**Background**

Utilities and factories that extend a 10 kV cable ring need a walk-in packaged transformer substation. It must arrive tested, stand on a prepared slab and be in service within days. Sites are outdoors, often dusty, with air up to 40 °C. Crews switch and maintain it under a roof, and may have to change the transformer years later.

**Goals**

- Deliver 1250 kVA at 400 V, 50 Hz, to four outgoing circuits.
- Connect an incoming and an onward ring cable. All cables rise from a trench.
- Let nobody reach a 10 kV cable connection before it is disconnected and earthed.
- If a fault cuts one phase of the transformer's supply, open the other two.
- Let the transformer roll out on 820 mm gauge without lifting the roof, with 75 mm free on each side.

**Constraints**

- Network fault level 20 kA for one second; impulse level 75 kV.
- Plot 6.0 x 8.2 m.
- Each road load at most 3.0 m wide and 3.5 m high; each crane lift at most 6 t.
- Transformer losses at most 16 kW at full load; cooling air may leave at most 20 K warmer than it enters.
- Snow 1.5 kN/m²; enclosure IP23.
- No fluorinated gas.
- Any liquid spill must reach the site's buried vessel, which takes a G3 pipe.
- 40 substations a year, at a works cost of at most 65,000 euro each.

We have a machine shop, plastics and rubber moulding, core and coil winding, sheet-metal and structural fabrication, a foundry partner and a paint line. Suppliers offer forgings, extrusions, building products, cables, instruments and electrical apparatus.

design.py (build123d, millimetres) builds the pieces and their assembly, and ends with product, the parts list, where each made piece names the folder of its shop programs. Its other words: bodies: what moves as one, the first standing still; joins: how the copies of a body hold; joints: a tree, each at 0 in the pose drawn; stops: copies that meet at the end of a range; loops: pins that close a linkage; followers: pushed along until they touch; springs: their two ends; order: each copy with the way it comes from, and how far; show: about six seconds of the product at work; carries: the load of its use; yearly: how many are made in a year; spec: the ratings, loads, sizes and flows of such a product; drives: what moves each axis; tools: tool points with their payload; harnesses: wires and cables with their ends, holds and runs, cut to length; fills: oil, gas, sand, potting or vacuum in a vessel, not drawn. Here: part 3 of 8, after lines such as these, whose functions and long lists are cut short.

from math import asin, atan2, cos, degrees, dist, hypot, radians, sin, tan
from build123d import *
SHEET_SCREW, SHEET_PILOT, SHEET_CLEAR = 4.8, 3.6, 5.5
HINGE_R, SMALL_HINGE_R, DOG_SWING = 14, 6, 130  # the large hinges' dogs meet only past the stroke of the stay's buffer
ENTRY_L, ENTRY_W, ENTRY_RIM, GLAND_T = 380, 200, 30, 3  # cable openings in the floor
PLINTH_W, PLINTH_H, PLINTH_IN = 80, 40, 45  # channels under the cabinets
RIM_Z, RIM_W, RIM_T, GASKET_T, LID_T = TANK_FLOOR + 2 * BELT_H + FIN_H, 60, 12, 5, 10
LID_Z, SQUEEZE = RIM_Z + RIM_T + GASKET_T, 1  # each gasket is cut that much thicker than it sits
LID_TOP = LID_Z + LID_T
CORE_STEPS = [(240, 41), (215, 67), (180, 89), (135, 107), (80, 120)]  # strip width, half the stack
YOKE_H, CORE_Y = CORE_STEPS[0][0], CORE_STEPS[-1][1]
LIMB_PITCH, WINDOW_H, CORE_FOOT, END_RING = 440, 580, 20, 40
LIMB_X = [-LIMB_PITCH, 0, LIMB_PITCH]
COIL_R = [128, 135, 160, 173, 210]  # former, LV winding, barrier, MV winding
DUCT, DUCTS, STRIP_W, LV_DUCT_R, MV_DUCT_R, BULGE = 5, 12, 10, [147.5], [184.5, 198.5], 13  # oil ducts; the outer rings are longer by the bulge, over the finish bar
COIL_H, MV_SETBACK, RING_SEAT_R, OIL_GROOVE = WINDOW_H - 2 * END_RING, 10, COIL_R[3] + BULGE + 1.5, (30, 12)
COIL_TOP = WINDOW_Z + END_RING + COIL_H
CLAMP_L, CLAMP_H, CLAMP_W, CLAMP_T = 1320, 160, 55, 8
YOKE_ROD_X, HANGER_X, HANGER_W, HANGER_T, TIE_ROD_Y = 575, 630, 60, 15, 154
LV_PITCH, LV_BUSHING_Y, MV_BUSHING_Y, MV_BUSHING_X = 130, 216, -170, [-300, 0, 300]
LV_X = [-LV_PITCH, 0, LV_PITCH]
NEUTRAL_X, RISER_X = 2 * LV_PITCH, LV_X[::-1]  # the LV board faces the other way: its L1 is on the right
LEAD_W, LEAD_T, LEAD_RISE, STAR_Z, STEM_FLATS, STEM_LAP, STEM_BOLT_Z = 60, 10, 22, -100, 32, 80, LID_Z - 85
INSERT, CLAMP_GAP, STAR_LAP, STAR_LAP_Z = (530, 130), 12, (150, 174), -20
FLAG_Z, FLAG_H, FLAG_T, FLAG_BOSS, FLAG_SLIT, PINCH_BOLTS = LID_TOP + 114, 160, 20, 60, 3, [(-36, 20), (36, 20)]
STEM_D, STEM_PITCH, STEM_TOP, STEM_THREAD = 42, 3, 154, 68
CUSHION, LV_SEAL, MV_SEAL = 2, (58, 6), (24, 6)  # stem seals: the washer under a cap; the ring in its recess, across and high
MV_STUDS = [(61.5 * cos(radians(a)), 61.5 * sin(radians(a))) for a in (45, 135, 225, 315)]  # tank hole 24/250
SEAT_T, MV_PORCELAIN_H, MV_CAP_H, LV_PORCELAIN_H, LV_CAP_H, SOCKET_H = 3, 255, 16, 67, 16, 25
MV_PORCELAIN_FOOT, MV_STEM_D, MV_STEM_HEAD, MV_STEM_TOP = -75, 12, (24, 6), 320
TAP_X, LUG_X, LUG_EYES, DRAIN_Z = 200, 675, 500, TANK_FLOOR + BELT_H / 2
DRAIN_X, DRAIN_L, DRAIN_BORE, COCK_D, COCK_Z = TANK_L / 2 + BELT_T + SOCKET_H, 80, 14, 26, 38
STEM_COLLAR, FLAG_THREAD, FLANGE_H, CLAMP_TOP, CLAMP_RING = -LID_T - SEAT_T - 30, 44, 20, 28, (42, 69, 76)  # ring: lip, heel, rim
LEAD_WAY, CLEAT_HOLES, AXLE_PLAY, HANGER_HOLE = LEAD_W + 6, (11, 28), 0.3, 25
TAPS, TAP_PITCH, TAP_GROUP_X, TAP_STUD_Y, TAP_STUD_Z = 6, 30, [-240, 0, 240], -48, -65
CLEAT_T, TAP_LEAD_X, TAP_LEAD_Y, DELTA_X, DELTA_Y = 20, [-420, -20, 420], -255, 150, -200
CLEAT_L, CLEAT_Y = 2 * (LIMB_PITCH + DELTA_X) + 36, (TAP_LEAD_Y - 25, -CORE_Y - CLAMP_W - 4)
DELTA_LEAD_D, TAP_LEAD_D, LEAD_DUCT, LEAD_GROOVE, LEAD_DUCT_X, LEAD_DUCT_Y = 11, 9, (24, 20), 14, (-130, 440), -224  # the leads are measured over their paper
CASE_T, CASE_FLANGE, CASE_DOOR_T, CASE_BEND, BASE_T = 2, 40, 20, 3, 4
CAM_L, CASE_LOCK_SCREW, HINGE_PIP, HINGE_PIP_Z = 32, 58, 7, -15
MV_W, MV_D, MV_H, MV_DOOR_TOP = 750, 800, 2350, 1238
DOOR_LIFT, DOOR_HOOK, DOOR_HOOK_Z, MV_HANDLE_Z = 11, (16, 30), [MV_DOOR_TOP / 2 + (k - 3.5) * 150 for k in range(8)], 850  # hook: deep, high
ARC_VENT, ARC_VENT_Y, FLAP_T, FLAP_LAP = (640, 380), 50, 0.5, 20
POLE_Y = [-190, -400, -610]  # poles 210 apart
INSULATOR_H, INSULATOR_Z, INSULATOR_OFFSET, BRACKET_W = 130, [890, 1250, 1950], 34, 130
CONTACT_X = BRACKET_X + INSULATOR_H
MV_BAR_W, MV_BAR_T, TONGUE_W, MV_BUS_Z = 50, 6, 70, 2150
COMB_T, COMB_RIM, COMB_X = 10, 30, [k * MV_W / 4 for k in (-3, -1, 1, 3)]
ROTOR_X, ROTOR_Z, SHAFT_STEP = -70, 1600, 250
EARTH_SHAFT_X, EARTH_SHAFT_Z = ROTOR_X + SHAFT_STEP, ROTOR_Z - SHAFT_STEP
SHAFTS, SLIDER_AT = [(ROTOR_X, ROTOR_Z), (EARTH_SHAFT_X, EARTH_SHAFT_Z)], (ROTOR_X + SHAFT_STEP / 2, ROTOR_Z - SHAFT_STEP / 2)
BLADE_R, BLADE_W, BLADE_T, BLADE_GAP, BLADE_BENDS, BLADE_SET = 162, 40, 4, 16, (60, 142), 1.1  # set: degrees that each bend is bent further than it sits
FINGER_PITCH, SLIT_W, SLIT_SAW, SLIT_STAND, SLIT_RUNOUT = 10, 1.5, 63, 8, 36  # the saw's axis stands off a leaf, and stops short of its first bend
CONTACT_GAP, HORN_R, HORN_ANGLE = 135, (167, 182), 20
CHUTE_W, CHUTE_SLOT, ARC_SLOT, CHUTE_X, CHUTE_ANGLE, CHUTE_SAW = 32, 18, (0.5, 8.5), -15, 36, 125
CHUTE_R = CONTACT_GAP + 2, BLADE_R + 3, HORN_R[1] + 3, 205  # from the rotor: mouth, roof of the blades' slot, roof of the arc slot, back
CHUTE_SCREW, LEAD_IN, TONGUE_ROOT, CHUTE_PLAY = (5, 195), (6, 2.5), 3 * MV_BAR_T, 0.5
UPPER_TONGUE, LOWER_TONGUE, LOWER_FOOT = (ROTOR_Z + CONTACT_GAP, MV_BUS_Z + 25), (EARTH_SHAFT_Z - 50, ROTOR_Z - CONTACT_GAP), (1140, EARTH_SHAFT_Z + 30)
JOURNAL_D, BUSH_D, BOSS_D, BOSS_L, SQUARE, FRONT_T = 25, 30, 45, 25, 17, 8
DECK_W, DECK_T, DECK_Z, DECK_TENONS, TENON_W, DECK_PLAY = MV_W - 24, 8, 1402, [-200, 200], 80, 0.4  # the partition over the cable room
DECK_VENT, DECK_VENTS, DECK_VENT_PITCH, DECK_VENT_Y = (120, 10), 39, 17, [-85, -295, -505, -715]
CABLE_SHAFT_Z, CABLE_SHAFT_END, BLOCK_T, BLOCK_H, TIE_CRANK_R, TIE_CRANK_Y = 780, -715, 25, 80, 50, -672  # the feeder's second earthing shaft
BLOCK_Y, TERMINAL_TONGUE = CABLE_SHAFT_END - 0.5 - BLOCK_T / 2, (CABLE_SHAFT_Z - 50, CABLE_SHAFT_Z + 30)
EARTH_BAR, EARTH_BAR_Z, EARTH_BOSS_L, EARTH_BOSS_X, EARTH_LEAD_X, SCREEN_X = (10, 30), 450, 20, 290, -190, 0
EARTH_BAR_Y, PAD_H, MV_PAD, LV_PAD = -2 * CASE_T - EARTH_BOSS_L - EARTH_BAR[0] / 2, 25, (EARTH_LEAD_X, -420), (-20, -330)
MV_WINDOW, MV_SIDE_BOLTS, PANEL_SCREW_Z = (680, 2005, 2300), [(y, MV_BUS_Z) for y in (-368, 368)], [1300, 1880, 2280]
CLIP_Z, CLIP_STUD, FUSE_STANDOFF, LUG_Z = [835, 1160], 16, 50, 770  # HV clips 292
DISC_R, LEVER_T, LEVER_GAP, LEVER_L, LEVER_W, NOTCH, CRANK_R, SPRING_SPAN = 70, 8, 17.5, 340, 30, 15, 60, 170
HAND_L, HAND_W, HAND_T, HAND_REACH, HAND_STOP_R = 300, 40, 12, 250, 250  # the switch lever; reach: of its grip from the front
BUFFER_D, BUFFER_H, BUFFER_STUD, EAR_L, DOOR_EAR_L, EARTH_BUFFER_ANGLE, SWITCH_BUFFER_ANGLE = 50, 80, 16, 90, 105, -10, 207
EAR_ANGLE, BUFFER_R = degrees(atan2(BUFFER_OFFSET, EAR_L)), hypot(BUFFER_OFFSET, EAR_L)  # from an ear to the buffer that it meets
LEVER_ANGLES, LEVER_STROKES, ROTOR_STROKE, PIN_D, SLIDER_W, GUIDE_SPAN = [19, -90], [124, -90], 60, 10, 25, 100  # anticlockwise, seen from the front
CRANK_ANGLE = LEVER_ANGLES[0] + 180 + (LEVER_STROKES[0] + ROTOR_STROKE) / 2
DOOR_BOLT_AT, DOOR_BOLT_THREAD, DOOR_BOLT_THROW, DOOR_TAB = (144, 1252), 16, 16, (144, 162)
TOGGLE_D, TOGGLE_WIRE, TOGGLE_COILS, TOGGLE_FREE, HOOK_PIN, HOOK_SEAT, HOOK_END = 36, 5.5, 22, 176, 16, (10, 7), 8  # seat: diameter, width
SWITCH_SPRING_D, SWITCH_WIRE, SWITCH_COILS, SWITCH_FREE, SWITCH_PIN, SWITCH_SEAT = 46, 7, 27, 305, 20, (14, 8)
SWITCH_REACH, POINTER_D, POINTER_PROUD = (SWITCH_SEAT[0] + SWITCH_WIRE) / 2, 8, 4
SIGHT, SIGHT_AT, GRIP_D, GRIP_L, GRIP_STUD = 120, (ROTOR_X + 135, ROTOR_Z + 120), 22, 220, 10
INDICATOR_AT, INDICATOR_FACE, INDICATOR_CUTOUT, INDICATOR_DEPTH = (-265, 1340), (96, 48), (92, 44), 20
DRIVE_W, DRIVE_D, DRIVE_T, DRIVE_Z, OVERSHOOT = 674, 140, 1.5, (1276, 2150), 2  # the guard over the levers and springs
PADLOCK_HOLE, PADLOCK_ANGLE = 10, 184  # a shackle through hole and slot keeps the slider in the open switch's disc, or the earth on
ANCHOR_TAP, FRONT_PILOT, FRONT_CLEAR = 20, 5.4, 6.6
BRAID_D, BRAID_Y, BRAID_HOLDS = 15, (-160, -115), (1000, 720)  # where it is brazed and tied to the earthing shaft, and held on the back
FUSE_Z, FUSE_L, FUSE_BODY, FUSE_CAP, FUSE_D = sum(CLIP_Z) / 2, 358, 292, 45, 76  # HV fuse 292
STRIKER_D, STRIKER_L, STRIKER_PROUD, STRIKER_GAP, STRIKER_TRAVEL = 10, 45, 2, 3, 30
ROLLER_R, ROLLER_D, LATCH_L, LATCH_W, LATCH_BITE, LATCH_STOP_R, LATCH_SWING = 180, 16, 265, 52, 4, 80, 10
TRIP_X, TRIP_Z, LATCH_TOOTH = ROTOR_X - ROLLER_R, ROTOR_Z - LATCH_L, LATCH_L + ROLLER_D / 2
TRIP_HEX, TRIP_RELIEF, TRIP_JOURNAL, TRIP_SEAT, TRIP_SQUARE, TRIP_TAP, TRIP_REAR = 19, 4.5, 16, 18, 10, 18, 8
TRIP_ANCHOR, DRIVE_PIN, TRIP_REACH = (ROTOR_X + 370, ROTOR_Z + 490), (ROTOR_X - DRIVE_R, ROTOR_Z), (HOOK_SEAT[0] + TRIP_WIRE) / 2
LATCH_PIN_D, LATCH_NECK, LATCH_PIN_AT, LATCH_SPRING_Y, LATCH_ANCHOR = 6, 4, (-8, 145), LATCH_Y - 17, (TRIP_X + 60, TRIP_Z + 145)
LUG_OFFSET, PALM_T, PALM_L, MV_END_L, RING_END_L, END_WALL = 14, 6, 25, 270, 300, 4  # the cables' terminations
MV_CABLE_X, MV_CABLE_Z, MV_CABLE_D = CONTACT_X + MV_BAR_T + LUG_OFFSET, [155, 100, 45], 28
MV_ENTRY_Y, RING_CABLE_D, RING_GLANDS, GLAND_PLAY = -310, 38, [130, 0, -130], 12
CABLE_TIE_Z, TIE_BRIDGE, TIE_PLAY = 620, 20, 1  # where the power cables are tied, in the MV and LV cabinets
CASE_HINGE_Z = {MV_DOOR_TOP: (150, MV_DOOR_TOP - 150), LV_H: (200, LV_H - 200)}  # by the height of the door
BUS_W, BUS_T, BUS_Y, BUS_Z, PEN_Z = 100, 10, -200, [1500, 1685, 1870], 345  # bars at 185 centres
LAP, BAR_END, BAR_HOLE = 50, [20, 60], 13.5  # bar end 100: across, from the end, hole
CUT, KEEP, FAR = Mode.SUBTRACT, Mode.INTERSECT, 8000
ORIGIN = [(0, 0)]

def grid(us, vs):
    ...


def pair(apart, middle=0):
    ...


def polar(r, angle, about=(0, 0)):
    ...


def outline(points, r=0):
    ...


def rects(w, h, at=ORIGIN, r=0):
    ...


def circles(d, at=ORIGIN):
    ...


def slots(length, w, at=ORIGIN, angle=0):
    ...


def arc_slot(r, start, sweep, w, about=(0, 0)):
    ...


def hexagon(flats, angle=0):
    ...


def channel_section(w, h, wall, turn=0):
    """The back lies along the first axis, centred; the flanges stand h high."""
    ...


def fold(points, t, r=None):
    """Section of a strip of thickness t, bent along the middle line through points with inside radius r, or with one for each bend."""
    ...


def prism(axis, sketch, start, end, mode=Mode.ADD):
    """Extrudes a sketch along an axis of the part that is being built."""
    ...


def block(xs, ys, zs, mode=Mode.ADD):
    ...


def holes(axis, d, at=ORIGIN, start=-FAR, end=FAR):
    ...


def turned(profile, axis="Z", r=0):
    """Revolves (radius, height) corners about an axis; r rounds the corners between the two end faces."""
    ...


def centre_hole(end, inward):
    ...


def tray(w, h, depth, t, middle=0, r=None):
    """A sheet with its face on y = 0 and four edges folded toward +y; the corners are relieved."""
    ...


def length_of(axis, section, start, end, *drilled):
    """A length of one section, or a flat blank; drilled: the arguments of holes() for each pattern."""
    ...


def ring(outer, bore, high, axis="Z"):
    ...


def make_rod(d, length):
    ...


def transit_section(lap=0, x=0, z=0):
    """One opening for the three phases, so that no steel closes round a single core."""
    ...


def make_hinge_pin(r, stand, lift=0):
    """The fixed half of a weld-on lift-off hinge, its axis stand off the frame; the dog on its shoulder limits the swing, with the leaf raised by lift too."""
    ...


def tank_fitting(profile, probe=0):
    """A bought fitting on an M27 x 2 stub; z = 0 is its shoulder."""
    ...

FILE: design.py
def make_relief_valve():
    with BuildPart() as p:
        tank_fitting([(13.5, 30), (34, 30), (34, 62), (26, 70)])
    return p.part


def make_oil_gauge():
    with BuildPart() as p:
        tank_fitting([(13.5, 14), (22, 14), (22, 100), (14, 110)], 90)
    return p.part


def make_thermometer():
    with BuildPart() as p:
        tank_fitting([(8, 12), (8, 50), (50, 50), (50, 85)], 150)
    return p.part


def make_filler_plug():
    with BuildPart() as p:
        tank_fitting([(13.5, 10)])
    return p.part


def make_drain_valve():
    with BuildPart() as p:
        tank_fitting([(13.5, 14), (23, 20), (23, 55), (15, 60), (15, DRAIN_L)])
        holes("Z", DRAIN_BORE)
        holes("Y", COCK_D + 0.04, [(0, COCK_Z)], start=-COCK_D / 2)
    return p.part


def make_drain_cock():
    """Drawn shut."""
    with BuildPart() as p:
        prism("Y", circles(COCK_D), -COCK_D / 2, 24)
        prism("Y", rects(12, 12), 24, 38)
        holes("X", DRAIN_BORE)
    return p.part


def make_tap_switch():
    """Hangs under the lid; z = 0 is the lid's underside."""
    with BuildPart() as p:
        block(pair(720, -TAP_X), pair(60), (-85, -35))
        turned([(0, -35), (30, -35), (30, 0), (16, 0), (16, LID_T + 17), (0, LID_T + 17)])
        prism("Y", circles(8, grid([x - TAP_X + (k - (TAPS - 1) / 2) * TAP_PITCH for x, k in grid(TAP_GROUP_X, range(TAPS))], [TAP_STUD_Z])), TAP_STUD_Y, 0)
        holes("Z", 16.1, start=-30)
    return p.part


def make_tap_spindle():
    with BuildPart() as p:
        prism("Z", circles(16), -30, 28)
        prism("Z", rects(10, 10), 28, 44)
    return p.part


def make_tap_knob():
    with BuildPart() as p:
        prism("Z", circles(60), 0, 20)
        prism("Z", slots(70, 16, [(8, 0)]), 20, 42)
        prism("Z", rects(9.92, 9.92), 0, 16, CUT)
    return p.part


# ---------------------------------------------------------------- transformer: core, coils and bushings, all
def core_stack(strip):
    """Packets of five widths, which fill a circle; strip gives the corners of a sheet from its width."""
    with BuildPart() as p:
        for (w, half), inner in zip(CORE_STEPS, [0, *(half for _, half in CORE_STEPS)]):
            prism("Y", outline(strip(w)), inner, half)
        mirror(about=Plane.XZ)
    return p.part


def make_outer_limb():
    """Mitred at both ends; z = 0 is the sill of the window, which lies toward -x."""
    return core_stack(lambda w: [(-w / 2, 0), (w / 2, -w), (w / 2, WINDOW_H + w), (-w / 2, WINDOW_H)])


def make_middle_limb():
    return core_stack(lambda w: [(-w / 2, 0), (0, -w / 2), (w / 2, 0), (w / 2, WINDOW_H), (0, WINDOW_H + w / 2), (-w / 2, WINDOW_H)])


def make_core_yoke():
    """Mitred, with a V notch for the middle limb."""
    def strip(w):
        half = [(w / 2, 0), (LIMB_PITCH - w / 2, 0), (LIMB_PITCH + w / 2, w)]
        return [(0, w / 2), *half, *((-x, z) for x, z in reversed(half))]
    return core_stack(strip)


def make_core_foot():
    return length_of("Z", rects(2 * LIMB_PITCH + YOKE_H, 160, r=10), 0, CORE_FOOT)


def make_clamp_liner():
    return length_of("Y", rects(2 * LIMB_PITCH, CLAMP_H), -2, 0)


def make_core_earth_strip():
    """Bridges one liner, so that the core is earthed at one place only."""
    return length_of("Y", rects(30, CLAMP_H - 10), -2, 0)


def delta_leads():
    return [(x, DELTA_Y) for limb in LIMB_X for x in pair(2 * DELTA_X, limb)]


def make_lead_duct():
    """Shuts the lead that crosses the other two phases in on the cleat."""
    (w, h), g = LEAD_DUCT, LEAD_GROOVE
    return length_of("X", rects(w, h, [(0, h / 2)]) - rects(g, 2 * g), *LEAD_DUCT_X)


def make_yoke_clamp():
    """The wide holes let the hangers be set 4.5 up or down, to the measured depth of the tank."""
    tie_holes = grid(pair(LIMB_PITCH), [TIE_ROD_Y - CORE_Y - 2])
    return length_of("X", channel_section(CLAMP_H, CLAMP_W, CLAMP_T, -90), *pair(CLAMP_L),
                     ("Y", 18, grid(pair(2 * YOKE_ROD_X), [0])), ("Y", HANGER_HOLE, grid(pair(2 * HANGER_X), [0])), ("Z", 18, tie_holes))


def press_ring(way):
    """z = 0 lies on the LV winding; the rim reaches on to the shorter MV winding. A groove from bore to rim passes under each row of ducts."""
    bore, step, rim = COIL_R[0], RING_SEAT_R, COIL_R[4]
    turned([(r, way * z) for r, z in ((bore, 0), (step, 0), (step, -MV_SETBACK), (rim, -MV_SETBACK), (rim, END_RING), (bore, END_RING))])
    with BuildSketch(mode=Mode.PRIVATE) as grooves:
        with PolarLocations(COIL_R[2], DUCTS):
            Rectangle(COIL_R[0] + 10, OIL_GROOVE[0])
    prism("Z", grooves.sketch, *sorted((-way * MV_SETBACK, way * OIL_GROOVE[1])), CUT)


def make_lower_press_ring():
    with BuildPart() as p:
        press_ring(-1)
        block(pair(LEAD_WAY), (0, COIL_R[4]), (-END_RING, MV_SETBACK), CUT)
    return p.part


def make_press_board():
    """The three upper press rings, joined by the cleat that braces the delta and tap leads clear of the clamp and the tank."""
    with BuildPart() as ring:
        press_ring(1)
        block(pair(LEAD_WAY), (0, COIL_R[4]), (-MV_SETBACK, LEAD_RISE + LEAD_T / 2 + 1), CUT)
        block(pair(2 * COIL_R[4]), (175, COIL_R[4]), (-MV_SETBACK, END_RING), CUT)
    (front, rear), rims = CLEAT_Y, circles(2 * COIL_R[4], grid(LIMB_X, [0]))
    with BuildSketch() as cleat:
        add([rects(CLEAT_L, rear - front, [(0, (front + rear) / 2)]), rims])
        fillet(cleat.vertices().filter_by_position(Axis.Y, front - 1, rear + 1), 10)
        add(rims, mode=CUT)
    with BuildPart() as p:
        with Locations(*grid(LIMB_X, [0])):
            add(ring.part)
        block(pair(CLEAT_L), pair(2 * COIL_R[4]), (-MV_SETBACK, END_RING), KEEP)
        prism("Z", cleat.sketch, END_RING - CLEAT_T, END_RING)
        holes("Z", CLEAT_HOLES[0], delta_leads())
        holes("Z", CLEAT_HOLES[1], grid(TAP_LEAD_X, [TAP_LEAD_Y]))
    return p.part


def coil_round(r, bulge=0):
    return slots(bulge, 2 * r, [(0, bulge / 2)], 90) if bulge else circles(2 * r)


def lv_outline():
    """The outermost turn lies flat under the finish bar."""
    return circles(2 * COIL_R[2]) + rects(LEAD_W, COIL_R[2], [(0, COIL_R[2] / 2)])


def ducted_tube(wall, room):
    """A paper wall, and the pressboard strips glued on it that keep the ducts open in the rest of the room; there are none at the bars."""
    with BuildSketch() as s:
        with PolarLocations(COIL_R[1], DUCTS - 2, 90 + 1.5 * 360 / DUCTS, 360 - 2 * 360 / DUCTS):
            Rectangle(COIL_R[1], STRIP_W)
        add(room, mode=KEEP)
        add(wall)
    return length_of("Z", s.sketch, 0, COIL_H)


def winding(section, high, duct_radii, bulge=0):
    """The strips between its ducts are wound in, and drawn as one with it"""
    with BuildPart() as p:
        prism("Z", section, 0, high)
        for r, angle in grid(duct_radii, range(0, 360, 360 // DUCTS)):
            sweep = 360 / DUCTS - degrees((STRIP_W + DUCT) / r)
            if bulge or angle != 90:
                prism("Z", arc_slot(r, angle - sweep / 2, sweep, DUCT, (0, bulge / 2 * ((angle <= 180) + (0 < angle < 180)))), 0, high, CUT)
    return p.part


def make_coil_former():
    bore = coil_round(COIL_R[0])
    return ducted_tube(coil_round(COIL_R[1] - DUCT) - bore, coil_round(COIL_R[1]) - bore)


def make_lv_winding():
    """16.5 V a turn; 1.7 kW leave by 1.4 m2. The innermost turn lies on the start bar."""
    seat = COIL_R[1] - DUCT + LEAD_T
    return winding(lv_outline() - coil_round(COIL_R[1]) - rects(LEAD_W, seat, [(0, seat / 2)]), COIL_H, LV_DUCT_R)


def make_coil_barrier():
    return ducted_tube(coil_round(COIL_R[3] - DUCT, BULGE) - coil_round(COIL_R[2] + DUCT, BULGE), coil_round(COIL_R[3], BULGE) - lv_outline())


def make_mv_winding():
    """606 turns at the rated tap, wound the same way round as the LV winding; 2 kW leave by 3.1 m2."""
    return winding(coil_round(COIL_R[4], BULGE) - coil_round(COIL_R[3], BULGE), COIL_H - 2 * MV_SETBACK, MV_DUCT_R, BULGE)


def lead_y(side):
    """The middle of a lead that lies on the rear (1) or front (-1) flat of a bushing's stem."""
    return LV_BUSHING_Y + side * (STEM_FLATS + LEAD_T) / 2


def coil_lead(k):
    """The finish bar: welded across the whole foil on the outermost turn, it leaves the coil at the top and rises beside a bushing's stem."""
    y, out, bolt, stem, run_z = COIL_R[2] + LEAD_T / 2, lead_y(1), STEM_BOLT_Z - COIL_TOP, LV_X[k] - LIMB_X[k], 170
    with BuildPart() as p:
        prism("X", fold([(y, -COIL_H), (y, LEAD_RISE), (out, LEAD_RISE), (out, run_z)], LEAD_T, 15), *pair(LEAD_W))
        block(pair(abs(stem) + LEAD_W, stem / 2), pair(LEAD_T, out), pair(LEAD_W, run_z))
        block(pair(LEAD_W, stem), pair(LEAD_T, out), (run_z, bolt + STEM_LAP / 2))
        holes("Y", 17.5, [(stem, bolt)])
    return p.part


def make_left_coil_lead():
    return coil_lead(0)


def make_middle_coil_lead():
    return coil_lead(1)


def make_right_coil_lead():
    return coil_lead(2)


def make_start_bar():
    """Welded across the whole foil on the innermost turn; its tail at the foot is short enough for the MV coil to pass over it."""
    y = COIL_R[1] - DUCT + LEAD_T / 2
    return length_of("X", fold([(y, COIL_H), (y, STAR_LAP_Z), (STAR_LAP[1], STAR_LAP_Z)], LEAD_T, 15), *pair(LEAD_W))


def make_star_bar():
    """Joins the three start bars, and rises between two coils to the neutral's stem."""
    bolt, ys = STEM_BOLT_Z - COIL_TOP + COIL_H, pair(LEAD_T, lead_y(-1))
    with BuildPart() as p:
        block(pair(2 * LIMB_PITCH + LEAD_W), ys, pair(LEAD_W, STAR_Z))
        for x in LIMB_X:
            prism("X", fold([(lead_y(-1), STAR_Z), (lead_y(-1), STAR_LAP_Z - LEAD_T), (STAR_LAP[0], STAR_LAP_Z - LEAD_T)], LEAD_T, 15), *pair(LEAD_W, x))
        block(pair(LEAD_W, NEUTRAL_X), ys, (STAR_Z, bolt + STEM_LAP / 2))
        holes("Y", 17.5, [(NEUTRAL_X, bolt)])
    return p.part


def make_bushing_gasket():
    """Three rings on one strip, which passes under the gaps between the halves of the clamps."""
    at = grid(MV_BUSHING_X, [0])
    return length_of("Z", circles(104, at) + rects(MV_BUSHING_X[2] - MV_BUSHING_X[0], CLAMP_GAP - 2), 0, SEAT_T + SQUEEZE, ("Z", 74, at))


def make_stem_seal(stem, washer, recess):
    """A ring on the plain shank, squeezed in the cap's recess, with a washer that keeps the cap off the porcelain."""
    across, high = recess
    with BuildPart() as p:
        prism("Z", circles(washer), 0, CUSHION + SQUEEZE / 2)
        prism("Z", circles(across), 0, CUSHION + high + 1.5 * SQUEEZE)
        holes("Z", stem)
    return p.part


def make_lv_bushing_gasket():
    """One strip under the four bushings."""
    xs = [*LV_X, NEUTRAL_X]
    return length_of("Z", slots(xs[-1] - xs[0], 104, [(sum(xs) / 4, 0)]), 0, SEAT_T + SQUEEZE, ("Z", 74, grid(xs, [0])))


def make_lv_porcelain():  # bushing 1/2000
    top, foot = LV_PORCELAIN_H, 1 - SEAT_T - LID_T
    with BuildPart() as p:
        turned([(22, foot), (34, foot), (34, 0), (52, 0), (52, 18), (40, 26), (40, 36), (52, 40), (52, 48), (40, 56), (40, top), (22, top)], r=2)
    return p.part


def make_lv_under_porcelain():
    return ring(100, 44, 30)

def make_lv_stem():
    """M42 x 3; z = 0 is the top of the lid."""
    r, collar, bolt = STEM_D / 2, STEM_COLLAR, STEM_BOLT_Z - LID_TOP
    with BuildPart() as p:
        turned([(0, bolt - STEM_LAP / 2), (35, bolt - STEM_LAP / 2), (35, collar), (r, collar), (r, STEM_TOP - 2), (r - 2, STEM_TOP), *centre_hole(STEM_TOP, -1)])
        for side in (-1, 1):
            block(pair(80), (side * STEM_FLATS / 2, side * 40), (bolt - STEM_LAP / 2, collar - 10), CUT)
        holes("Y", 16, [(0, bolt)])
    return p.part


def make_lv_cap():
    return length_of("Z", circles(80), 0, LV_CAP_H, ("Z", STEM_D + 0.5), ("Z", LV_SEAL[0], ORIGIN, 0, LV_SEAL[1]))


def make_lv_flag():
    """Stands clear of the stem's nut: it is turned square to the bars, and two bolts pinch its slit boss on the thread."""
    with BuildPart() as p:
        prism("Z", rects(BUS_W, FLAG_BOSS), 0, FLAG_BOSS)
        block(pair(BUS_W), pair(FLAG_T), (FLAG_BOSS, FLAG_H))
        holes("Z", STEM_D, start=0, end=FLAG_BOSS - 10)
        block(pair(BUS_W), pair(FLAG_SLIT), (0, FLAG_THREAD + 4), CUT)
        holes("Y", 10, PINCH_BOLTS)
        holes("Y", 11, PINCH_BOLTS, end=0)
        holes("Y", BAR_HOLE, grid(pair(LAP), [FLAG_H - z for z in BAR_END]))  # bar end 100
    return p.part


def make_mv_porcelain():  # bushing 24/250
    sheds = [corner for z in (95, 150, 205) for corner in ((38, z), (70, z - 4), (70, z + 4), (38, z + 26))]
    with BuildPart() as p:
        turned([(8, MV_PORCELAIN_FOOT), (30, MV_PORCELAIN_FOOT), (35, -20), (35, 0), (52, 0), (52, FLANGE_H), (38, FLANGE_H), *sheds, (30, MV_PORCELAIN_H), (8, MV_PORCELAIN_H)], r=2)
    return p.part


def make_mv_stem():
    """M12 at the top; the leads are brazed to its head."""
    with BuildPart() as p:
        prism("Z", circles(MV_STEM_D), MV_PORCELAIN_FOOT, MV_STEM_TOP)
        prism("Z", circles(MV_STEM_HEAD[0]), MV_PORCELAIN_FOOT - MV_STEM_HEAD[1], MV_PORCELAIN_FOOT)
    return p.part


def make_mv_cap():
    with BuildPart() as p:
        turned([(6.25, 0), (30, 0), (30, 8), (20, MV_CAP_H), (6.25, MV_CAP_H)])
        holes("Z", MV_SEAL[0], end=MV_SEAL[1])
    return p.part


def make_bushing_clamp():
    """Half a ring: its lip bears on the porcelain's flange, its heel on the lid."""
    lip, heel, rim = CLAMP_RING
    with BuildPart() as p:
        turned([(lip, FLANGE_H), (heel, FLANGE_H), (heel, -SEAT_T), (rim, -SEAT_T), (rim, CLAMP_TOP), (lip, CLAMP_TOP)])
        block((-80, CLAMP_GAP / 2), pair(160), (-10, 30), CUT)
        holes("Z", 11, MV_STUDS)
    return p.part


# ---------------------------------------------------------------- cabinets (rear on y = 0, front toward -y), all
def make_case_hinge_pin():
    """Its pip locates it on the cabinet's flange, and is plug-welded from behind."""
    stand = CASE_DOOR_T + SMALL_HINGE_R
    with BuildPart() as p:
        add(make_hinge_pin(SMALL_HINGE_R, stand, DOOR_LIFT))
        prism("Y", circles(HINGE_PIP, [(0, HINGE_PIP_Z)]), stand, stand + CASE_T)
    return p.part


def case_side(d, h, door_top, window=(), bolts=(), pilots=()):
    """Its outer face lies on x = 0 and its flanges point to +x; window: width, then sill and head of each opening for the bars."""
    m, y = CASE_T / 2, (d - CASE_T) / 2
    with BuildPart() as p:
        prism("Z", fold([(CASE_FLANGE, -y), (m, -y), (m, y), (CASE_FLANGE, y)], CASE_T, CASE_BEND), 0, h - CASE_T)
        for low, high in zip(window[1::2], window[2::2]):
            prism("X", rects(window[0], high - low, [(0, (low + high) / 2)], 20), 0, CASE_T, CUT)
        holes("X", 9, bolts)
        holes("Y", FRONT_PILOT, grid([CASE_FLANGE / 2], pilots))
        holes("Y", HINGE_PIP + 0.2, [(CASE_FLANGE / 2, z + HINGE_PIP_Z) for z in CASE_HINGE_Z[door_top]])
    return p.part


def case_back(w, h, opening=None):
    with BuildPart() as p:
        block(pair(w - 12), (-CASE_T, 0), (0, h - CASE_T))
        if opening:
            prism("Y", opening, -CASE_T, 0, CUT)
    return p.part


def case_top(w, d):
    """The slots at the rear let out heat."""
    with BuildPart() as p:
        prism("Z", rects(w, d), -CASE_T, 0)
        prism("Z", slots(80, 10, grid(range(-270, 271, 30), [d / 2 - 75]), 90), -CASE_T, 0, CUT)
    return p.part


def case_bolts(d):
    return grid([0], pair(d - 2 * PLINTH_IN, -d / 2))


def case_base(w, d, entry, at):
    """Lies on the two plinths; the gland plate of the floor lifts out through its opening."""
    with BuildPart() as p:
        block(pair(w - 2 * CASE_T), pair(d - 12, -d / 2), (0, BASE_T))
        prism("Z", rects(*(side + 2 * ENTRY_RIM + 10 for side in entry), [at], 10), 0, BASE_T, CUT)
        holes("Z", 11, case_bolts(d))
    return p.part


def case_lock(w, top):
    return 65 - w / 2, top / 2


def case_hinge(w, d):
    return (w - CASE_FLANGE) / 2, -d - CASE_DOOR_T - SMALL_HINGE_R


def case_door_width(w):
    return w - CASE_FLANGE - 2 * SMALL_HINGE_R - 4


def case_door(w, top):
    tray(case_door_width(w), top - 10, CASE_DOOR_T, CASE_T, top / 2, CASE_BEND)
    x, z = case_lock(w, top)
    prism("Y", slots(CAM_L, 22.5, [(x, z - CAM_L / 2)], 90), 0, CASE_T, CUT)
    holes("Y", SHEET_PILOT, [(x, z - CASE_LOCK_SCREW)])


def make_case_lock():
    """z = 0 is the inside of the door; the escutcheon covers the slot that the cam goes in by."""
    with BuildPart() as p:
        prism("Z", slots(CASE_LOCK_SCREW, 32, [(0, -CASE_LOCK_SCREW / 2)], 90), CASE_T, CASE_T + 4)
        prism("Z", circles(22), -CASE_DOOR_T, 10)
        holes("Z", 12.2)
        holes("Z", SHEET_CLEAR, [(0, -CASE_LOCK_SCREW)])
    return p.part


def make_case_cam():
    with BuildPart() as p:
        prism("Z", slots(CAM_L, 18, [(-CAM_L / 2, 0)]), -CASE_DOOR_T - 3, -CASE_DOOR_T)
        prism("Z", circles(12), -CASE_DOOR_T, 10)
        prism("Z", rects(8, 8), 10, 20)
    return p.part


# ---------------------------------------------------------------- MV cubicles, all
def mv_side(window, bolts):
    """Its flanges are notched for the deck. The door's hooks go into slots in the one, and swing into notches in the other."""
    hook, high, levels = (MV_W - case_door_width(MV_W) + CASE_T) / 2, DOOR_HOOK[1] + DOOR_LIFT + 3, [z + (DOOR_LIFT + 1) / 2 for z in DOOR_HOOK_Z]
    with BuildPart() as p:
        add(case_side(MV_D, MV_H, MV_DOOR_TOP, window, bolts, PANEL_SCREW_Z))
        prism("Y", rects(6, high, grid([hook], levels)), -MV_D, 0, CUT)
        prism("Y", rects(2 * (CASE_FLANGE - hook + 2), high, grid([CASE_FLANGE], levels)), 0, MV_D, CUT)
        block(((MV_W - DECK_W - DECK_PLAY) / 2, CASE_FLANGE), pair(MV_D), (DECK_Z, DECK_Z + DECK_T + DECK_PLAY), CUT)
        if window:
            prism("X", rects(EARTH_BAR[0] + 4, EARTH_BAR[1] + 4, grid(pair(MV_D + 2 * EARTH_BAR_Y), [EARTH_BAR_Z]), 2), 0, CASE_T, CUT)
    return p.part


def make_mv_side():
    return mv_side(MV_WINDOW, MV_SIDE_BOLTS)


def make_mv_back():
    """Slotted for the deck's tenons and for the ties of the earthing braid."""
    with BuildPart() as p:
        add(case_back(MV_W, MV_H, rects(TENON_W + DECK_PLAY, DECK_T + DECK_PLAY, grid(DECK_TENONS, [DECK_Z + (DECK_T + DECK_PLAY) / 2]))))
        for level in BRAID_HOLDS:
            prism("Y", tie_slots([EARTH_BOSS_X], level), -CASE_T, 0, CUT)
    return p.part


def make_mv_feeder_back():
    with BuildPart() as p:
        add(make_mv_back())
        prism("Y", transit_section(), -CASE_T, 0, CUT)
        holes("Y", TRIP_SEAT, [(TRIP_X, TRIP_Z)])
    return p.part


def make_mv_top():
    with BuildPart() as p:
        add(case_top(MV_W, MV_D))
        prism("Z", rects(*ARC_VENT, [(0, ARC_VENT_Y)], 10), -CASE_T, 0, CUT)
    return p.part


def make_arc_flap():
    """Spot-welded along its front strip only. An arc folds it up at the row of slots, and vents to the rear, away from the aisle."""
    w, long = (side + 2 * FLAP_LAP for side in ARC_VENT)
    with BuildPart() as p:
        prism("Z", rects(w, long + FLAP_LAP, [(0, -FLAP_LAP / 2)], 5), 0, FLAP_T)
        prism("Z", slots(80, 3, grid(range(-275, 276, 110), [-long / 2])), 0, FLAP_T, CUT)
    return p.part


def make_mv_base():
    return case_base(MV_W, MV_D, (ENTRY_W, ENTRY_L), (MV_CABLE_X, MV_ENTRY_Y))


def make_mv_end_side():
    return mv_side((), grid([-BLOCK_Y - MV_D / 2], pair(BLOCK_H - 30, CABLE_SHAFT_Z)))


def make_mv_door():
    """Its sixteen hooks drop behind the sides' flanges and hold it against an arc: it is lifted before it swings. The tab on its top edge holds the door bolt in."""
    top, (deep, high), edge = MV_DOOR_TOP - 5, DOOR_HOOK, case_door_width(MV_W) / 2
    throat, tip, nose = CASE_DOOR_T + CASE_T + 0.5, CASE_DOOR_T + deep, 1 - DOOR_LIFT - high / 2
    hook = [(CASE_DOOR_T, high / 2), (CASE_DOOR_T, -high / 2), (throat, -high / 2), (throat, nose + 3), (throat + 2, nose), (tip, nose), (tip, high / 2)]
    with BuildPart() as p:
        case_door(MV_W, MV_DOOR_TOP)
        for x, level in grid((-edge, edge - CASE_T), DOOR_HOOK_Z):
            prism("X", outline([(y, level + z) for y, z in hook]), x, x + CASE_T)
        block(pair(MV_W), (CASE_DOOR_T - FRONT_T - 0.5, CASE_DOOR_T), (top - CASE_T, top), CUT)
        block((DOOR_TAB[0] - 4, DOOR_TAB[1] + 4), (0, CASE_DOOR_T), (top - 8, top), CUT)
        block(DOOR_TAB, (0, CASE_T), (top - 8, DOOR_BOLT_AT[1] + 3))
    return p.part


def make_door_bolt_case():
    """z = 0 is the inside of the cubicle's front."""
    with BuildPart() as p:
        prism("Z", circles(DOOR_BOLT_THREAD), -55, FRONT_T)
        prism("Z", hexagon(22), -8, 0)
        holes("Z", PIN_D + 0.1, start=-32)
    return p.part


def make_door_bolt():
    """Springs out behind an ear of the earthing lever as soon as the door opens, so that the earth stays on."""
    return length_of("Z", circles(PIN_D), -30, CASE_DOOR_T - CASE_T)


def deck_vent_xs():
    return [(k - (DECK_VENTS - 1) / 2) * DECK_VENT_PITCH for k in range(DECK_VENTS)]


def make_switch_deck():
    """Shuts the fuse and cable room off from the blades and busbars: with the earth on, nothing under it is live.
    Its tenons lie in the back and its front corners in the sides' flanges; its slots keep the lower contacts from turning.
    The vents, too narrow for a finger, give the gas of an arc 0.2 m2 on its way to the flap in the top."""
    rear, tongues = -2 * CASE_T - 0.2, grid([CONTACT_X + (TONGUE_ROOT + TONGUE_W) / 2], POLE_Y)
    with BuildPart() as p:
        block(pair(DECK_W), (0.2 - MV_D, rear), (0, DECK_T))
        prism("Z", rects(TENON_W, 16, grid(DECK_TENONS, [rear])), 0, DECK_T)
        holes("Z", 8, [(x, rear) for tenon in DECK_TENONS for x in pair(TENON_W + 8, tenon)])
        prism("Z", slots(TONGUE_W - TONGUE_ROOT + 2, MV_BAR_T + 1, tongues), 0, DECK_T, CUT)
        prism("Z", slots(*DECK_VENT, grid(deck_vent_xs(), DECK_VENT_Y), 90), 0, DECK_T, CUT)
    return p.part


def chute(turn, play=0):
    """A sector round the rotor's axis, astride a tongue. The horn leaves the tongue inside the narrow slot, and draws the arc out along 80 of it."""
    mouth, roof, arc_roof, back = CHUTE_R
    sector = outline([(CHUTE_X, 0), (0, 0), polar(2 * back, 90 - CHUTE_ANGLE), (CHUTE_X, 2 * back)])
    prism("Y", circles(2 * back) - circles(2 * mouth), *pair(CHUTE_W))
    prism("Y", sector.rotate(Axis.Z, turn), *pair(CHUTE_W), KEEP)
    holes("Y", 2 * roof, ORIGIN, *pair(CHUTE_SLOT))
    holes("Y", 2 * arc_roof, ORIGIN, *ARC_SLOT)
    block(pair(2 * (CONTACT_X + TONGUE_W - ROTOR_X)), pair(MV_BAR_T + play), pair(2 * back), CUT)


def make_lower_chute():
    """It stands on the deck."""
    with BuildPart() as p:
        chute(180, CHUTE_PLAY)
        block(pair(MV_W), pair(CHUTE_W), (DECK_Z + DECK_T - ROTOR_Z, 0), KEEP)
    return p.part


def earth_bar_bolts():
    """Along the row: one on each cubicle's boss, those of the second earthing shaft and of the lead to the frame, and one for each cubicle's cable screens."""
    bosses, screens = ([x + k * MV_W for k in (1, 0, -1)] for x in (EARTH_BOSS_X, SCREEN_X))
    return grid([*bosses, MV_W + EARTH_SHAFT_X, MV_W + EARTH_LEAD_X, *screens], [EARTH_BAR_Z])


def make_earth_bar():
    """300 mm2 for 20 kA."""
    bolts = earth_bar_bolts()
    return length_of("X", rects(*EARTH_BAR, [(0, EARTH_BAR_Z)]), EARTH_LEAD_X - MV_W, bolts[0][0] + 25, ("Y", 11, bolts[:3]), ("Y", 10, bolts[3:]))


def make_earth_boss():
    return ring(30, 10, EARTH_BOSS_L)


def make_earth_pad():
    return ring(50, 12, PAD_H)


def earthing_anchor():
    """Opposite the middle of the earthing lever's stroke."""
    return polar(SPRING_SPAN, LEVER_ANGLES[1] + LEVER_STROKES[1] / 2 + 180, SHAFTS[1])


def guide_posts():
    return [polar(r, -45, SLIDER_AT) for r in pair(GUIDE_SPAN)]


def buffers():
    """The first stands between two ears of the switch disc, and the last between the earthing lever's; the switch lever lies on the second when it is on, and meets the first when off."""
    rest = polar((BUFFER_D + HAND_W) / 2, LEVER_ANGLES[0] - 90, polar(HAND_STOP_R, LEVER_ANGLES[0], SHAFTS[0]))
    return [polar(BUFFER_R, SWITCH_BUFFER_ANGLE, SHAFTS[0]), rest, polar(BUFFER_R, EARTH_BUFFER_ANGLE, SHAFTS[1])]


def mv_front():
    block(pair(MV_W - 4), (-FRONT_T, 0), (MV_DOOR_TOP, MV_H))
    prism("Y", rects(SIGHT, SIGHT, [SIGHT_AT], 20), -FRONT_T, 0, CUT)
    holes("Y", BOSS_D, SHAFTS)
    holes("Y", DOOR_BOLT_THREAD, [DOOR_BOLT_AT])
    holes("Y", BUFFER_STUD, buffers())
    holes("Y", 8, guide_posts())
    holes("Y", 11, [earthing_anchor()])
    holes("Y", FRONT_CLEAR, grid(pair(MV_W - CASE_FLANGE), PANEL_SCREW_Z))


def make_mv_front():
    with BuildPart() as p:
        mv_front()
        prism("Y", rects(*INDICATOR_CUTOUT, [INDICATOR_AT]), -FRONT_T, 0, CUT)
    return p.part


def make_voltage_indicator():
    """A lamp and a test socket for each phase show whether the ring cable is live, before it is earthed. y = 0 is the inside of the front."""
    (w, h), face, phases = INDICATOR_CUTOUT, -FRONT_T - DRIVE_D - 4, (-28, 0, 28)
    with BuildPart() as p:
        prism("Y", rects(*INDICATOR_FACE, r=2), face, -FRONT_T)
        prism("Y", rects(w - 0.4, h - 0.4), -FRONT_T, INDICATOR_DEPTH)
        prism("Y", circles(10, grid(phases, [9])), face - 3, face)
        holes("Y", 4, grid(phases, [-11]), face, face + 20)
        for side in (-1, 1):
            prism("Z", outline([(side * (w / 2 - 1), 0), (side * (w / 2 + 0.5), 0), (side * (w / 2 - 1), 5)]), *pair(24))
    return p.part


def latch_stop():
    return TRIP_X, TRIP_Z + LATCH_STOP_R


def make_mv_feeder_front():
    with BuildPart() as p:
        mv_front()
        holes("Y", TRIP_SEAT, [(TRIP_X, TRIP_Z)])
        holes("Y", PIN_D + 0.2, [latch_stop(), LATCH_ANCHOR])
        holes("Y", HOOK_PIN + 0.2, [TRIP_ANCHOR])
    return p.part


def make_sight_glass():
    return length_of("Y", rects(SIGHT + 40, SIGHT + 40), 0, 6)


def make_feeder_guard():
    """Covers the springs and the latch; only the three grips and the pointer stand through it. y = 0 lies on the cubicle's front.
    A stroke and a ring mark the closed and the open end of the pointer's slot, and the blades are seen through a grille."""
    m, (low, high), way = DRIVE_T / 2, DRIVE_Z, GRIP_D + 4
    side, face, relief = DRIVE_W / 2 - m, m - DRIVE_D, 4 * DRIVE_T
    half, mouth = [(MV_W / 2 - 2, -m), (side, -m), (side, face)], EARTH_SHAFT_X - LEVER_L + 8
    with BuildPart() as p:
        prism("Z", fold([*half, *((-x, y) for x, y in reversed(half))], DRIVE_T), low + relief, high - relief)
        prism("X", fold([(-1, high - m), (face, high - m), (face, high - 20)], DRIVE_T), *pair(DRIVE_W - 2 * relief))
        for ends in ((relief - DRIVE_W / 2, mouth - way), (mouth + way, DRIVE_W / 2 - relief)):
            prism("X", fold([(face, low + 20), (face, low + m), (-LEVER_GAP - LEVER_T - 3, low + m)], DRIVE_T), *ends)
        for at, length, grip, arm, stroke in zip(SHAFTS, (HAND_L, LEVER_L), (SWITCH_PIN, GRIP_D), LEVER_ANGLES, LEVER_STROKES):
            prism("Y", arc_slot(length, min(arm, arm + stroke) - OVERSHOOT, abs(stroke) + 2 * OVERSHOOT, grip + 4, at), -DRIVE_D, 0, CUT)
        holes("Y", PADLOCK_HOLE, [polar(way, 45, polar(NOTCH - 3, -45, SLIDER_AT)), polar(LEVER_L + way, PADLOCK_ANGLE, SHAFTS[1])])
        prism("Y", slots(NOTCH, way, [SLIDER_AT], -45), -DRIVE_D, 0, CUT)
        prism("Y", arc_slot(EAR_L, CRANK_ANGLE - ROTOR_STROKE - 4 * OVERSHOOT, ROTOR_STROKE + 8 * OVERSHOOT, POINTER_D + 3, SHAFTS[0]), -DRIVE_D, 0, CUT)
        prism("Y", slots(16, 3, [polar(EAR_L + 24, CRANK_ANGLE, SHAFTS[0])], 90), -DRIVE_D, 0, CUT)
        holes("Y", 11, [polar(EAR_L + 24, CRANK_ANGLE - ROTOR_STROKE, SHAFTS[0])])
        prism("Y", slots(SIGHT - 9, 9, grid([SIGHT_AT[0] + dx for dx in range(-54, 55, 12)], SIGHT_AT[1:]), 90), -DRIVE_D, 0, CUT)
        holes("Y", FRONT_CLEAR, grid(pair(MV_W - CASE_FLANGE), PANEL_SCREW_Z[:2]))
    return p.part


def make_drive_guard():
    with BuildPart() as p:
        add(make_feeder_guard())
        prism("Y", rects(*(side + 4 for side in INDICATOR_FACE), [INDICATOR_AT], 3), -DRIVE_D, 0, CUT)
    return p.part


def wall_bracket(w, t):
    """A channel that stands w off the cubicle's side."""
    prism("Y", fold([(t / 2, 40), (t / 2, -60), (w - t / 2, -60), (w - t / 2, 40)], t, 1.6 * t), *pair(520))


def make_insulator_bracket():
    with BuildPart() as p:
        wall_bracket(BRACKET_W, 10)
        holes("X", 12, [(y - POLE_Y[1], 0) for y in POLE_Y], BRACKET_W / 2)
    return p.part


def ring_ties():
    """Each ring cable is tied half way between its lug and its gland."""
    return [(y + INSULATOR_OFFSET + MV_ENTRY_Y + gland) / 2 for y, gland in zip(POLE_Y, RING_GLANDS)]


def tie_slots(places, level=0):
    return slots(16, 8, [(at, level) for place in places for at in pair(TIE_BRIDGE + 8, place)], 90)


def make_cable_bracket():
    """Takes the weight and the pull of the ring cables off the contacts."""
    w = MV_CABLE_X - (RING_CABLE_D - MV_W) / 2 - CASE_T - TIE_PLAY
    with BuildPart() as p:
        wall_bracket(w, 5)
        prism("X", tie_slots([y - ring_ties()[1] for y in ring_ties()]), w / 2, w, CUT)
    return p.part


def make_post_insulator():
    ribs = [corner for z in range(30, 101, 22) for corner in ((26, z - 7), (36, z - 2), (36, z + 2), (26, z + 7))]
    with BuildPart() as p:
        turned([(0, -12), (6, -12), (6, 0), (33, 0), (33, 14), *ribs, (24, INSULATOR_H), (5, INSULATOR_H), (5, INSULATOR_H - 20), (0, INSULATOR_H - 20)])
    return p.part


def termination(cable, length, palm, bolt):
    """A lug, and the tubes that are shrunk over it and over the cut-back screen. The palm lies on x = 0, with its hole at the origin."""
    barrel, body = cable / 2 - END_WALL, cable / 2 + END_WALL
    with BuildPart() as tube:
        turned([(0, -PALM_L), (barrel - 3, -PALM_L), (barrel, -PALM_L - 6), (barrel, -90), (cable / 2, -110), (cable / 2, 130 - length), (body, 110 - length), (body, -length), (0, -length)])
    with BuildPart() as p:
        prism("X", slots(PALM_L + 5, palm, [(0, -(PALM_L + 5) / 2)], 90), 0, PALM_T)
        holes("X", bolt + 1)
        with Locations((LUG_OFFSET, 0)):
            add(tube.part)
    return p.part


def make_ring_termination():
    return termination(RING_CABLE_D, RING_END_L, 34, 10)


def make_mv_termination():
    return termination(MV_CABLE_D, MV_END_L, 28, 12)


def lead_in(edge, inward):
    """What is ground off both faces of a tongue at the edge that the blades meet; the second axis runs through its thickness."""
    long, deep = LEAD_IN
    return [outline([(edge, s * (MV_BAR_T / 2 - deep)), (edge, s * MV_BAR_T / 2), (edge + inward * long, s * MV_BAR_T / 2)]) for s in (-1, 1)]


def switch_contact(tongue, foot, foot_holes):
    """A copper angle: the blades close on its tongue, its foot lies on the insulators; each is given by two heights."""
    m = MV_BAR_T / 2
    prism("Z", fold([(TONGUE_W, 0), (m, 0), (m, INSULATOR_OFFSET + MV_BAR_W / 2)], MV_BAR_T, 9), max(tongue[0] + 10, foot[0]), foot[1])
    block((TONGUE_ROOT, TONGUE_W), (-m, m), tongue)
    block((0, MV_BAR_T), (TONGUE_ROOT - m, INSULATOR_OFFSET + MV_BAR_W / 2), foot)
    holes("X", 11, grid([INSULATOR_OFFSET], foot_holes))


def upper_contact_blank():
    pivot = ROTOR_X - CONTACT_X
    with BuildPart() as p:
        switch_contact(UPPER_TONGUE, pair(80, INSULATOR_Z[2]), INSULATOR_Z[2:])
        holes("Y", BAR_HOLE, [(pivot, MV_BUS_Z)])
        holes("Y", 6.6, [(pivot + CHUTE_SCREW[0], ROTOR_Z + CHUTE_SCREW[1])])
    return p.part


def make_upper_contact():
    with BuildPart() as p:
        add(upper_contact_blank())
        for bevel in lead_in(TONGUE_W, -1):
            prism("Z", bevel, *UPPER_TONGUE, CUT)
    return p.part


def lower_contact_blank():
    with BuildPart() as p:
        switch_contact(LOWER_TONGUE, LOWER_FOOT, [INSULATOR_Z[1], CLIP_Z[1]])
    return p.part


def make_lower_contact():
    with BuildPart() as p:
        add(lower_contact_blank())
        for bevel in lead_in(TONGUE_ROOT, 1):
            prism("Z", bevel, LOWER_FOOT[1] + 10, LOWER_TONGUE[1], CUT)
        for bevel in lead_in(LOWER_TONGUE[0], 1):
            prism("X", bevel.rotate(Axis.Z, 90), TONGUE_ROOT, TONGUE_W, CUT)
    return p.part


def make_arc_chute():
    """Its cheeks give off the gas that puts out the arc."""
    with BuildPart() as p:
        chute(0)
        holes("Y", 6.6, [CHUTE_SCREW], end=0)
        holes("Y", 6, [CHUTE_SCREW])
    return p.part


def cable_terminal_blank():
    """Carries the lower fuse clip and the cable's lug; the second earthing shaft's blades close on its tongue."""
    foot = LUG_Z - 20
    with BuildPart() as p:
        switch_contact(TERMINAL_TONGUE, (foot, TERMINAL_TONGUE[1]), [])
        block((0, MV_BAR_T), (TONGUE_ROOT - MV_BAR_T / 2, INSULATOR_OFFSET + MV_BAR_W / 2), (foot, INSULATOR_Z[0] + 25))
        holes("X", 11, grid([INSULATOR_OFFSET], [INSULATOR_Z[0], CLIP_Z[0]]))
        holes("X", 13, [(INSULATOR_OFFSET, LUG_Z)])
    return p.part


def make_cable_terminal():
    with BuildPart() as p:
        add(cable_terminal_blank())
        for bevel in lead_in(TERMINAL_TONGUE[0], 1):
            prism("X", bevel.rotate(Axis.Z, 90), TONGUE_ROOT, TONGUE_W, CUT)
    return p.part


def make_mv_busbar():
    return length_of("X", rects(MV_BAR_T, MV_BAR_W, r=1), *pair(2 * MV_W + 50), ("Y", BAR_HOLE, grid([-MV_W, 0, MV_W], [0])))


def make_busbar_comb():
    """Braces the bars against each other: 2.2 kN/m at 51 kA peak bends them to 100 MPa between two combs."""
    with BuildPart() as p:
        prism("X", rects(POLE_Y[0] - POLE_Y[2] + 2 * COMB_RIM, MV_BAR_W + COMB_RIM, [(POLE_Y[1], COMB_RIM / 2)], 8), *pair(COMB_T))
        prism("X", rects(MV_BAR_T + 0.3, 2 * MV_BAR_W, grid(POLE_Y, [-MV_BAR_W / 2])), *pair(COMB_T), CUT)
        holes("X", MV_BAR_T + 0.3, grid(POLE_Y, [MV_BAR_W / 2]))
    return p.part


def make_fuse_clip():  # HV clips 292: for caps of 45
    at = [(FUSE_STANDOFF, 0)]
    with BuildPart() as p:
        prism("Z", circles(48, at), *pair(28))
        block((0, FUSE_STANDOFF), pair(28), pair(28))
        holes("Z", 45, at)
        block((1.5, FUSE_STANDOFF), pair(25), pair(28), CUT)
        block((FUSE_STANDOFF + 12, 100), pair(60), pair(28), CUT)
        prism("X", circles(16), 1.5, 3)
        prism("X", circles(10), -CLIP_STUD, 0)
    return p.part


def make_mv_fuse():
    half = [(0, FUSE_L / 2), (FUSE_CAP / 2, FUSE_L / 2), (FUSE_CAP / 2, FUSE_BODY / 2), (FUSE_D / 2, FUSE_BODY / 2)]
    with BuildPart() as p:
        turned([*half, *((r, -z) for r, z in reversed(half))])
        holes("Z", STRIKER_D + 0.1, start=FUSE_L / 2 + STRIKER_PROUD - STRIKER_L)
    return p.part


def make_fuse_striker():
    """Springs out of the upper cap when the fuse blows."""
    return make_rod(STRIKER_D, STRIKER_L)


def blade_line(gap, t, bends, tip):
    """One leaf from its root, cranked in to lie on the tongue. The crank is bent further than it sits, and so presses."""
    apart, close = (gap + t) / 2, (MV_BAR_T + t) / 2
    return [(apart, bends[0]), (close, bends[1]), (close, tip)]


def slit_xs(w):
    return range(FINGER_PITCH - w // 2, w // 2, FINGER_PITCH)


def slit_fingers(w, saws):
    """saws: where the saw's axis stops, as it comes in from a tip."""
    for x, (y, z) in grid(slit_xs(w), saws):
        prism("X", slots(2 * abs(z), SLIT_SAW, [(y, 2 * z)], 90), *pair(SLIT_W, x), CUT)


def switch_blade_saws():
    return grid([BLADE_GAP / 2 + BLADE_T + SLIT_STAND], pair(2 * (BLADE_BENDS[0] + SLIT_RUNOUT)))


def switch_blade_blank(r=18):
    half = blade_line(BLADE_GAP, BLADE_T, BLADE_BENDS, BLADE_R)
    return length_of("X", fold([*((y, -z) for y, z in reversed(half)), *half], BLADE_T, r), *pair(BLADE_W))


def make_switch_blade():
    """With an arcing blade it closes on both faces of a pole's two tongues. Each finger presses with 30 N, and drops 0.2 V at 20 kA."""
    with BuildPart() as p:
        add(switch_blade_blank())
        slit_fingers(BLADE_W, switch_blade_saws())
    return p.part


def arcing_blade_blank():
    (inner, outer), finger = HORN_R, (-BLADE_W / 2, slit_xs(BLADE_W)[0] - SLIT_W / 2)
    with BuildSketch() as horn:
        add(outline([(finger[1], 0), polar(inner / 2, 90 + HORN_ANGLE), polar(2 * outer, 90 + HORN_ANGLE), (finger[1], 2 * outer)]))
        Circle(inner, mode=CUT)
        add(outline([*grid(finger, [BLADE_R]), *grid(finger[::-1], [outer])]))
        Circle(outer, mode=KEEP)
    with BuildPart() as p:
        add(switch_blade_blank(BLADE_T))
        for turn in (0, 180):
            prism("Y", horn.sketch.rotate(Axis.Z, turn), MV_BAR_T / 2, MV_BAR_T / 2 + BLADE_T)
    return p.part


def make_arcing_blade():
    """The last finger at each end trails a horn, which meets the tongue 10 degrees before the fingers and leaves it as much after them."""
    with BuildPart() as p:
        add(arcing_blade_blank())
        slit_fingers(BLADE_W, switch_blade_saws())
    return p.part


def blade_places(turn):
    return [Pos(0, y, 0) * Rot(0, 0, turn) for y in POLE_Y]
